We make tool holders for milling and drilling machines, and our ER20 collet chucks need their own clamping nut.
The product is a one-size ER20 hex collet nut, sold with the chucks and as a spare.

1. Volume: 20,000 a year, made in batches.
2. Holder: M25 x 1.5 right-hand thread, 13.5 mm long, nut side to class 4H. Its collet taper is 8° a side.
3. Collet (DIN 6499, ISO 15488): the nose cone is 30° a side and 4.8 mm long, and runs back to a 21 mm rim. Directly behind the rim is a groove 17.4 mm across and 2.8 mm wide. With an open collet seated, the rim stands 6.4 mm ahead of the holder's front face.
4. Take shanks from 1 to 13 mm and close a collet by its full 1 mm before the nut meets the holder.
5. Fit customers' 30 mm open-end torque wrenches, 250 mm long. Take 80 Nm without yielding and hold the setting with no separate lock.
6. When unscrewed, pull out a collet that has stuck dry after full torque.
7. The collet must go into the nut and come out by hand, and must not drop out when carried.
8. The face that presses on the collet must run true to the thread within 0.01 mm.
9. Balance: G6.3 at 12,000 rpm.
10. At most 21 mm long, 38 mm across and 65 g.
11. It works among chips and external coolant and is wiped with light oil. It must not rust in that use. No coolant passes through the collet.
12. We have turning, milling and grinding. Our suppliers offer forging, casting, pressing, sintering, heat treatment, plating, springs, seals and bearings.

**Design reasoning**

## What 80 Nm does to the nut

The wrench needs 80 / 0.25 = 320 N at the hand. I take friction as 0.13 at the thread and at the collet's nose. The thread then uses 12.0 x 0.170 = 2.04 mm of effective lever, and the nose cone uses 9.05 x 0.13 / sin 30° = 2.35 mm. Thrust is 80,000 / 4.39 = 18.2 kN.

Release is the second load case. A dry taper at friction 0.20 has a friction angle of 11.3°, more than its 8° slope, so the collet sticks. The pull to free it is 18.2 x tan 3.3° / tan 19.3° = 3.0 kN.

Travel is the third. Closing by 1 mm moves the collet 0.5 / tan 8° = 3.56 mm into the holder, and moves the nut 0.5 / tan 30° = 0.87 mm over the nose. That is 4.4 mm together, or three turns.

## One body or several

| Choice | Option | Result |
|---|---|---|
| Pressing face | Separate thrust ring, fitted from the rear | Must pass the 23.5 mm thread crests. Around a 21.9 mm recess its wall is 0.8 mm. Loses. |
| | Cone cut in the body | No joint to add run-out. Chosen. |
| Extraction | Concentric lip, 20.7 mm bore | Reaches 0.15 mm behind an open head and misses a closed one, which is 20 mm across. Loses. |
| | Concentric lip, 18.7 mm bore | Reaches 1.15 mm, but the head must shrink 2.3 mm to enter; the collet closes by only 1 mm. Loses. |
| | 20.7 mm bore, 1 mm off centre | Reaches 1.15 mm on one side; a tilted head shrinks 0.3 mm. Chosen. |
| Outside | 30 mm hexagon bar | A round skirt could be 30 mm at most, with 2.5 mm of wall at the thread. A 2.2 mm deep balance cut would leave 0.3 mm. Loses. |
| | Round skirt at the full 38 mm | Adds about 242 mm² x 5.8 mm x 0.00785 = 11 g, for 69 g. Loses. |
| | Hexagon milled on a 33.7 mm round | 58 g, with a true skirt to hold by. Chosen. |

With no coolant through the collet, there is no sealing disc ahead of it.

## Nineteen millimetres from face to skirt

From the front, the length is spent as follows: mouth 0.4, cone 3.7, head recess 0.9, lip 1.5, thread relief 3.0 and thread 9.5 mm.

The mouth is 16 mm across, so a 13 mm shank passes with 1.5 mm a side. Its short cylinder keeps the cone from ending in a sharp edge at the front.

The cone widens at 30° a side to 20.3 mm and ends in an R0.3 blend, so no edge bears on the nose there. On a fully closed collet it bears between 16 and 20 mm across: 18,200 / 113 = 161 MPa, and somewhat more because the collet is slotted.

The recess is 21.9 mm across, which clears the 21 mm rim by 0.45 mm a side.

## A lip that pulls but never clamps

The lip must stay free in the groove while the collet is clamped, or it would tilt the collet. An open collet's rim meets the cone line 4.73 mm behind the front face. The lip starts at 5.0 mm, which leaves 0.27 mm. When the collet closes by 1 mm, the groove's rear wall comes forward to 6.66 mm. The lip ends at 6.5 mm, which leaves 0.16 mm. The lip therefore has little room to grow thicker or move back.

Radially, the lip clears the groove's floor by 0.65 mm with the collet open. It still reaches 0.65 mm behind a fully closed head.

The offset is limited by the thread. The bore's far side reaches 11.35 mm from the axis, and the crests are at 11.75 mm, so the cutter's path stays inside them.

At 3.0 kN on a closed head, the lip bends as a cantilever: 6 x 3,000 x 1.27 / (27.5 x 1.5²) = 370 MPa at the root. If the pull gathers at the middle, I estimate a peak of about 900 MPa, or 1,140 MPa after tightening with an oiled thread and nose. A 1.3 mm lip would reach about 1,520 MPa there, which is yield, so the lip takes 0.2 mm more of the play at its front. An R0.5 root radius on the pulling side spreads this. The rear edge has a lead-in, 0.5 mm at its widest, for clipping in. Chamfers on the front of both horns ease the tilted head out. The middle of the lip's front edge stays square, because it does the pulling.

## Thread, wall and flats

With a collet that hardly closes, the holder engages 7.5 mm of thread. Average shear is 18,200 / (π x 24 x 7.5 x 0.5) = 64 MPa. The lead angle is 1.1°, far below any likely friction angle (about 6° when oiled), so the nut locks itself.

The wall is weakest where the hexagon surrounds the 25.4 mm relief. The section is 775 − 507 = 268 mm², so average tension is 68 MPa. The thinnest wall there is 2.3 mm. The relief has an R0.5 corner because the thrust passes it.

The flats are 29.95 mm apart and open to the front. They end 11 mm back in 45° run-outs, which leaves about 6 mm of round skirt, broken only by the balance scallop and each nut's own balancing cut.

## Balancing the crescent

Shifting the lip's bore by 1 mm leaves π x 10.35² x 1.5 x 1 x 0.00785 = 4.0 g mm of unbalance. G6.3 at 12,000 rpm allows 0.005 mm x 58 g = 0.29 g mm. An open scallop in the rear edge, on the crescent's side, removes a matching amount. It is 2.2 mm deep radially and 2.7 mm along the axis, and leaves 2.1 mm of wall to the thread. It also shows which side the crescent is on.

The scallop can't correct a body that sits off the thread's axis. Only 0.005 mm uses the whole 0.29 g mm, and hardening between turning and thread grinding can easily shift it that far. Each nut is therefore balanced on a threaded arbor after grinding, by grinding the heavy side of the skirt's rear edge. For a body 0.02 mm off, that takes away 58 x 0.02 / 16.5 = 0.07 g.

## Steel and process

The lip's load can peak near an estimated 1,140 MPa if it gathers at the middle, which rules out unhardened steel. Case hardening to 0.6 mm from both faces would leave only 0.3 mm of tough core in a 1.5 mm lip. Through-hardened 42CrMo4 at 50 to 54 HRC yields at about 1,500 MPa.

A forged blank would save chips, but the cone, lip, thread and skirt would still all need cutting. At 20,000 a year in batches, 35 mm bar on CNC lathes suits better.

| Piece | Material | Process | What it asks of the shape |
|---|---|---|---|
| Nut, 1 off | Alloy steel 42CrMo4 | Turn from bar | Cone, thread and skirt in one chucking; a relief two pitches wide |
| | | Mill hexagon, lip and scallop | Open flats; cutters pass inside the thread crests |
| | | Tumble, harden | No feather edges; rounded inside corners |
| | | Grind thread and cone in one holding | Round skirt; recess and relief for wheel run-out |
| | | Balance on a threaded arbor | Skirt wall to grind away at the rear edge |
| | | Blacken and oil | About 1 µm thick, so no thread allowance |

An 8 µm zinc plate would shift the thread's pitch diameter by 4 x 8 = 32 µm, so blackening wins. Bar is the only bought item; hardening and blackening go to suppliers.

## From box to spindle

The factory has nothing to join: it washes, gauges, tries a master collet, oils and packs. The user clips the collet into the nut first, starts the nut on the holder, inserts the shank and tightens. About five turns seat the collet, and up to three more close it.

## Check against the brief

- **Volume, 20,000 a year:** to be tested against cycle times, the balancing of each nut included; the route suits batches.
- **Holder thread:** M25 x 1.5 met by design; class 4H to be tested by gauge.
- **Collet fit:** met at nominal sizes, with 0.27 and 0.16 mm of axial play at the two ends of closing. A cone ground 0.1 mm a side too wide would seat the collet 0.1 / tan 30° = 0.17 mm further forward and use up the smaller play, so the master collet must check it. A cone ground as much too narrow would take the same 0.17 mm from the larger play. A collet with a cylindrical rim longer than 0.27 mm would be pinched.
- **Shanks and closing:** met at nominal sizes only. The holder reaches the lip after 4.6 mm and 4.4 mm is needed, so the margin is only 0.2 mm. A cone 0.1 mm a side too wide would take 0.17 mm of it, so the tolerances of nut, collet and holder must be added up before release.
- **Wrench, 80 Nm and self-locking:** the 29.95 mm flats fit a 30 mm wrench, and the 1.1° lead angle holds the setting against about 6° of friction. Freedom from yielding isn't shown yet. With thread and nose oiled to a friction of 0.10, thrust rises to 80,000 / (1.62 + 1.81) = 23 kN, and the wall carries 87 MPa on average. But the thrust enters at the nose, about 5 mm inside the middle of the wall, and so bends the wall at the relief's R0.5 corner. The peak there must be calculated and compared with the steel's yield.
- **Pulling a stuck collet:** to be tested. This is the weak spot. If the pull gathers at the middle of the lip, I estimate a peak of about 900 MPa. The 23 kN thrust of an oiled thread and nose, with a dry taper, brings that peak to 900 x 23 / 18.2 = 1,140 MPa, against a yield of about 1,500 MPa. The peak is only an estimate, so before release the lip must be tested on stuck collets.
- **Collet in and out by hand:** to be tested, for hand force and for staying in when carried. The lip overlaps the open head by 1.15 mm with the collet centred, and by less when it is pushed away from the crescent. In the collet's 2.8 mm groove, the 1.5 mm lip leaves 1.3 mm of room for the tilt.
- **Run-out, 0.01 mm:** to be tested on a threaded master.
- **Balance G6.3:** to be tested. The nominal shape leaves an estimated 0.02 g mm at most, and balancing each nut takes out what hardening adds. The arbor's own error stays in: if it holds the nut 0.002 mm off the thread's axis, that leaves 58 x 0.002 = 0.12 g mm. The other 0.17 g mm of the allowance is 0.17 / 16.5 = 0.01 g at the skirt's edge, which is as closely as the grinder must work. This takes a balancing machine, which isn't among the processes listed, so the buyer must say who is to balance the nuts. Correcting in one plane leaves a couple of about 4.0 x 12 = 48 g mm². Over the nut's length that equals 48 / 19 = 2.5 g mm at each end, so G6.3 is missed if it applies in two planes. That question is open with the buyer too; if it does apply, the scallop must move forward, level with the lip, and be resized for the flat there, and each nut must be balanced in two planes. The model shows the nut before its balancing cut, which differs from nut to nut.
- **Size and mass:** met at 19 mm of 21, 33.7 mm of 38, and 58 g of 65 as modelled, to which the thread's ridges add about 2.5 g.
- **Rust:** to be tested; the black layer protects only while it is oiled.

design.py (build123d, millimetres) builds the pieces and their assembly, and ends with product, the parts list, where each made piece names the folder of its shop programs. Its other words: order: each copy with the way it comes from, and how far; stands: false if it is held, hung or bolted down; mounted: what a wall, door or bench holds; part_of: the larger machine; yearly: how many are made in a year; spec: the ratings, loads, sizes and flows of such a product.

FILE: design.py
from math import radians, tan

from build123d import *


# Outside. Depths run along +Z from the front face.
OUTER_D = 33.7
LENGTH = 19
FACE_D = 28
NOSE_ANGLE = 30  # from the front face
REAR_BREAK = 0.3
FLATS = 6
ACROSS_FLATS = 29.95  # ISO 272 size 30, which it stays under after hardening
FLAT_END = 11  # a 45 degree run-out follows

# Seat for the nose of a DIN 6499 ER20 collet. This is the plain nut, which takes no sealing disc.
MOUTH_D = 16
MOUTH_LAND = 0.4
MOUTH_BREAK = 0.1
CONE_ANGLE = 30  # from the axis
CONE_END = 4.1
CONE_BLEND = 0.3  # so that no edge bears on the collet's nose
RECESS_D = 21.9  # clears the collet's 21 mm head and the grinding wheel
RECESS_WIDTH = 0.9
RECESS_RADIUS = 0.2  # at its front corner

# Extractor lip, which lies free in the collet's 17.4 x 2.8 groove, with the collet open or closed by 1 mm
LIP_D = 20.7  # the tilted collet's head shrinks by 0.3 to click past
LIP_WIDTH = 1.5
LIP_OFFSET = 1  # toward +Y, which leaves a crescent at -Y
LIP_ROOT = 0.5  # radius on the side that pulls the collet
LIP_LEAD_IN = 0.3  # eases the collet's head in
LEAD_IN_OFFSET = 0.8  # which makes the lead-in widest on the crescent
HORN_SPAN = 21.2  # over the 45 degree chamfers on the crescent's horns, which ease the head out
HORN_D = 14  # of each chamfer's cone
HORN_OVERRUN = 0.15  # of that cone, into the recess

# M25 x 1.5 right-hand thread for a DIN 6499 ER20 chuck, ground in one holding with the cone
THREAD_D = 25
PITCH = 1.5
THREAD_PLAY = 0.1  # as ground, within class 4H
RELIEF_D = 25.4
RELIEF_WIDTH = 2.8  # a 45 degree flank follows
RELIEF_RADIUS = 0.5  # at the corner that carries the thrust

# Scallop in the rear edge that balances the crescent and marks its side
BALANCE_D = 12
BALANCE_BITE = 2.2
BALANCE_DEPTH = 2.7
FLOOR_RADIUS = 0.5  # of the scallop and the lip's bore

NOSE_LENGTH = (OUTER_D - FACE_D) / 2 * tan(radians(NOSE_ANGLE))
FLAT_DEPTH = (OUTER_D - ACROSS_FLATS) / 2
CONE_D = MOUTH_D + 2 * (CONE_END - MOUTH_LAND) * tan(radians(CONE_ANGLE))
LIP_FRONT = CONE_END + RECESS_WIDTH
LIP_BACK = LIP_FRONT + LIP_WIDTH
LIP_BORE_END = CONE_END + RECESS_WIDTH / 3  # keeps the bore's floor radius ahead of the lip
HORN_X = (HORN_SPAN - HORN_D) / 2 + HORN_OVERRUN
HORN_Z = LIP_FRONT - HORN_OVERRUN
RELIEF_END = LIP_BACK + RELIEF_WIDTH
THREAD_START = RELIEF_END + (RELIEF_D - THREAD_D) / 2
BALANCE_Y = BALANCE_BITE - (OUTER_D + BALANCE_D) / 2
ON_BASE = (Align.CENTER, Align.CENTER, Align.MIN)


def pocket(diameter, depth):
    """What is cut away for a round pocket with a radius at its floor."""
    with BuildPart() as room:
        Cylinder(diameter / 2, depth, align=ON_BASE)
        fillet(room.faces().sort_by(Axis.Z)[0].edges(), FLOOR_RADIUS)
    return room.part


def make_nut():
    # What is cut away for one flat and its run-out
    with BuildPart() as flat:
        with BuildSketch(Plane.YZ):
            inner, reach = ACROSS_FLATS / 2, 2 * FLAT_DEPTH
            Polygon((inner, 0), (inner + reach, 0), (inner + reach, FLAT_END + reach), (inner, FLAT_END), align=None)
        extrude(amount=OUTER_D / 2, both=True)

    with BuildPart() as nut:
        # Round body with its nose chamfer
        with BuildSketch(Plane.XZ):
            Polygon((0, 0), (FACE_D / 2, 0), (OUTER_D / 2, NOSE_LENGTH), (OUTER_D / 2, LENGTH), (0, LENGTH), align=None)
        revolve(axis=Axis.Z)

        # Mouth, pressure cone and head recess
        with BuildSketch(Plane.XZ) as seat:
            corners = (CONE_D / 2, CONE_END), (RECESS_D / 2, CONE_END), (RECESS_D / 2, LIP_FRONT)
            Polygon((0, 0), (MOUTH_D / 2, 0), (MOUTH_D / 2, MOUTH_LAND), *corners, (0, LIP_FRONT), align=None)
            for corner, radius in zip(corners, (CONE_BLEND, RECESS_RADIUS, LIP_ROOT)):
                fillet(seat.vertices().sort_by_distance(corner)[0], radius)
        revolve(axis=Axis.Z, mode=Mode.SUBTRACT)

        # Relief and thread
        with BuildSketch(Plane.XZ) as bore:
            Polygon((0, LIP_BACK), (RELIEF_D / 2, LIP_BACK), (RELIEF_D / 2, RELIEF_END),
                    (THREAD_D / 2, THREAD_START), (THREAD_D / 2, LENGTH), (0, LENGTH), align=None)
            fillet(bore.vertices().sort_by_distance((RELIEF_D / 2, LIP_BACK))[0], RELIEF_RADIUS)
        revolve(axis=Axis.Z, mode=Mode.SUBTRACT)

        # Edge breaks
        chamfer(nut.faces().sort_by(Axis.Z)[-1].edges(), REAR_BREAK)
        chamfer(nut.faces().sort_by(Axis.Z)[0].inner_wires()[0].edges(), MOUTH_BREAK)

        # Off-centre bore of the lip, with its lead-in
        with Locations((0, LIP_OFFSET, LIP_BORE_END)):
            add(pocket(LIP_D, LIP_BACK - LIP_BORE_END), mode=Mode.SUBTRACT)
        with Locations((0, LEAD_IN_OFFSET, LIP_BACK - 2 * LIP_LEAD_IN)):
            Cone(LIP_D / 2 - LIP_LEAD_IN, LIP_D / 2 + LIP_LEAD_IN, 2 * LIP_LEAD_IN, align=ON_BASE, mode=Mode.SUBTRACT)

        # Chamfers on the front of both horns
        with Locations((HORN_X, 0, HORN_Z), (-HORN_X, 0, HORN_Z)):
            Cone(HORN_D / 2, HORN_D / 2 - LIP_WIDTH, LIP_WIDTH, align=ON_BASE, mode=Mode.SUBTRACT)

        # Hexagon
        with PolarLocations(0, FLATS):
            add(flat.part, mode=Mode.SUBTRACT)

        # Balance scallop
        with Locations((0, BALANCE_Y, LENGTH - BALANCE_DEPTH)):
            add(pocket(BALANCE_D, BALANCE_DEPTH), mode=Mode.SUBTRACT)
    return nut.part


if __name__ == "__main__":
    assembly = Compound(children=[
        Location((0, 0, OUTER_D / 2), (0, 90, 150)) * make_nut(),  # Nut-1
    ])

product = {
    "name": "ER20 hex collet nut",
    "yearly": 20000,
    "pieces": {
        "Nut": {"folder": "nut", "material": "alloy steel 42CrMo4", "finish": "blackened steel",
                "threads": [{"male": False, "d": THREAD_D, "pitch": PITCH, "from": [0, 0, LENGTH], "to": [0, 0, THREAD_START]}]},
    },
    "order": [{"put": ["Nut-1"]}],
    "stands": False,
    # It screws onto the chuck: 5 turns seat the collet, 3 more (4.4 mm) close it by 1 mm, and friction holds it
    "mounted": ["Nut-1"],
    "part_of": "ER20 collet chuck",
    "spec": {
        "size": [LENGTH, OUTER_D, OUTER_D],
        "grams": 58,
        "mates": [["Nut-1", "ER20 nut"], ["Nut-1", f"M{THREAD_D}x{PITCH}"]],
        "loads": [{"on": "Nut-1", "newtons": 18000, "way": [-1, 0, 0], "at": [CONE_END / 2, 0, OUTER_D / 2]}],
    },
}
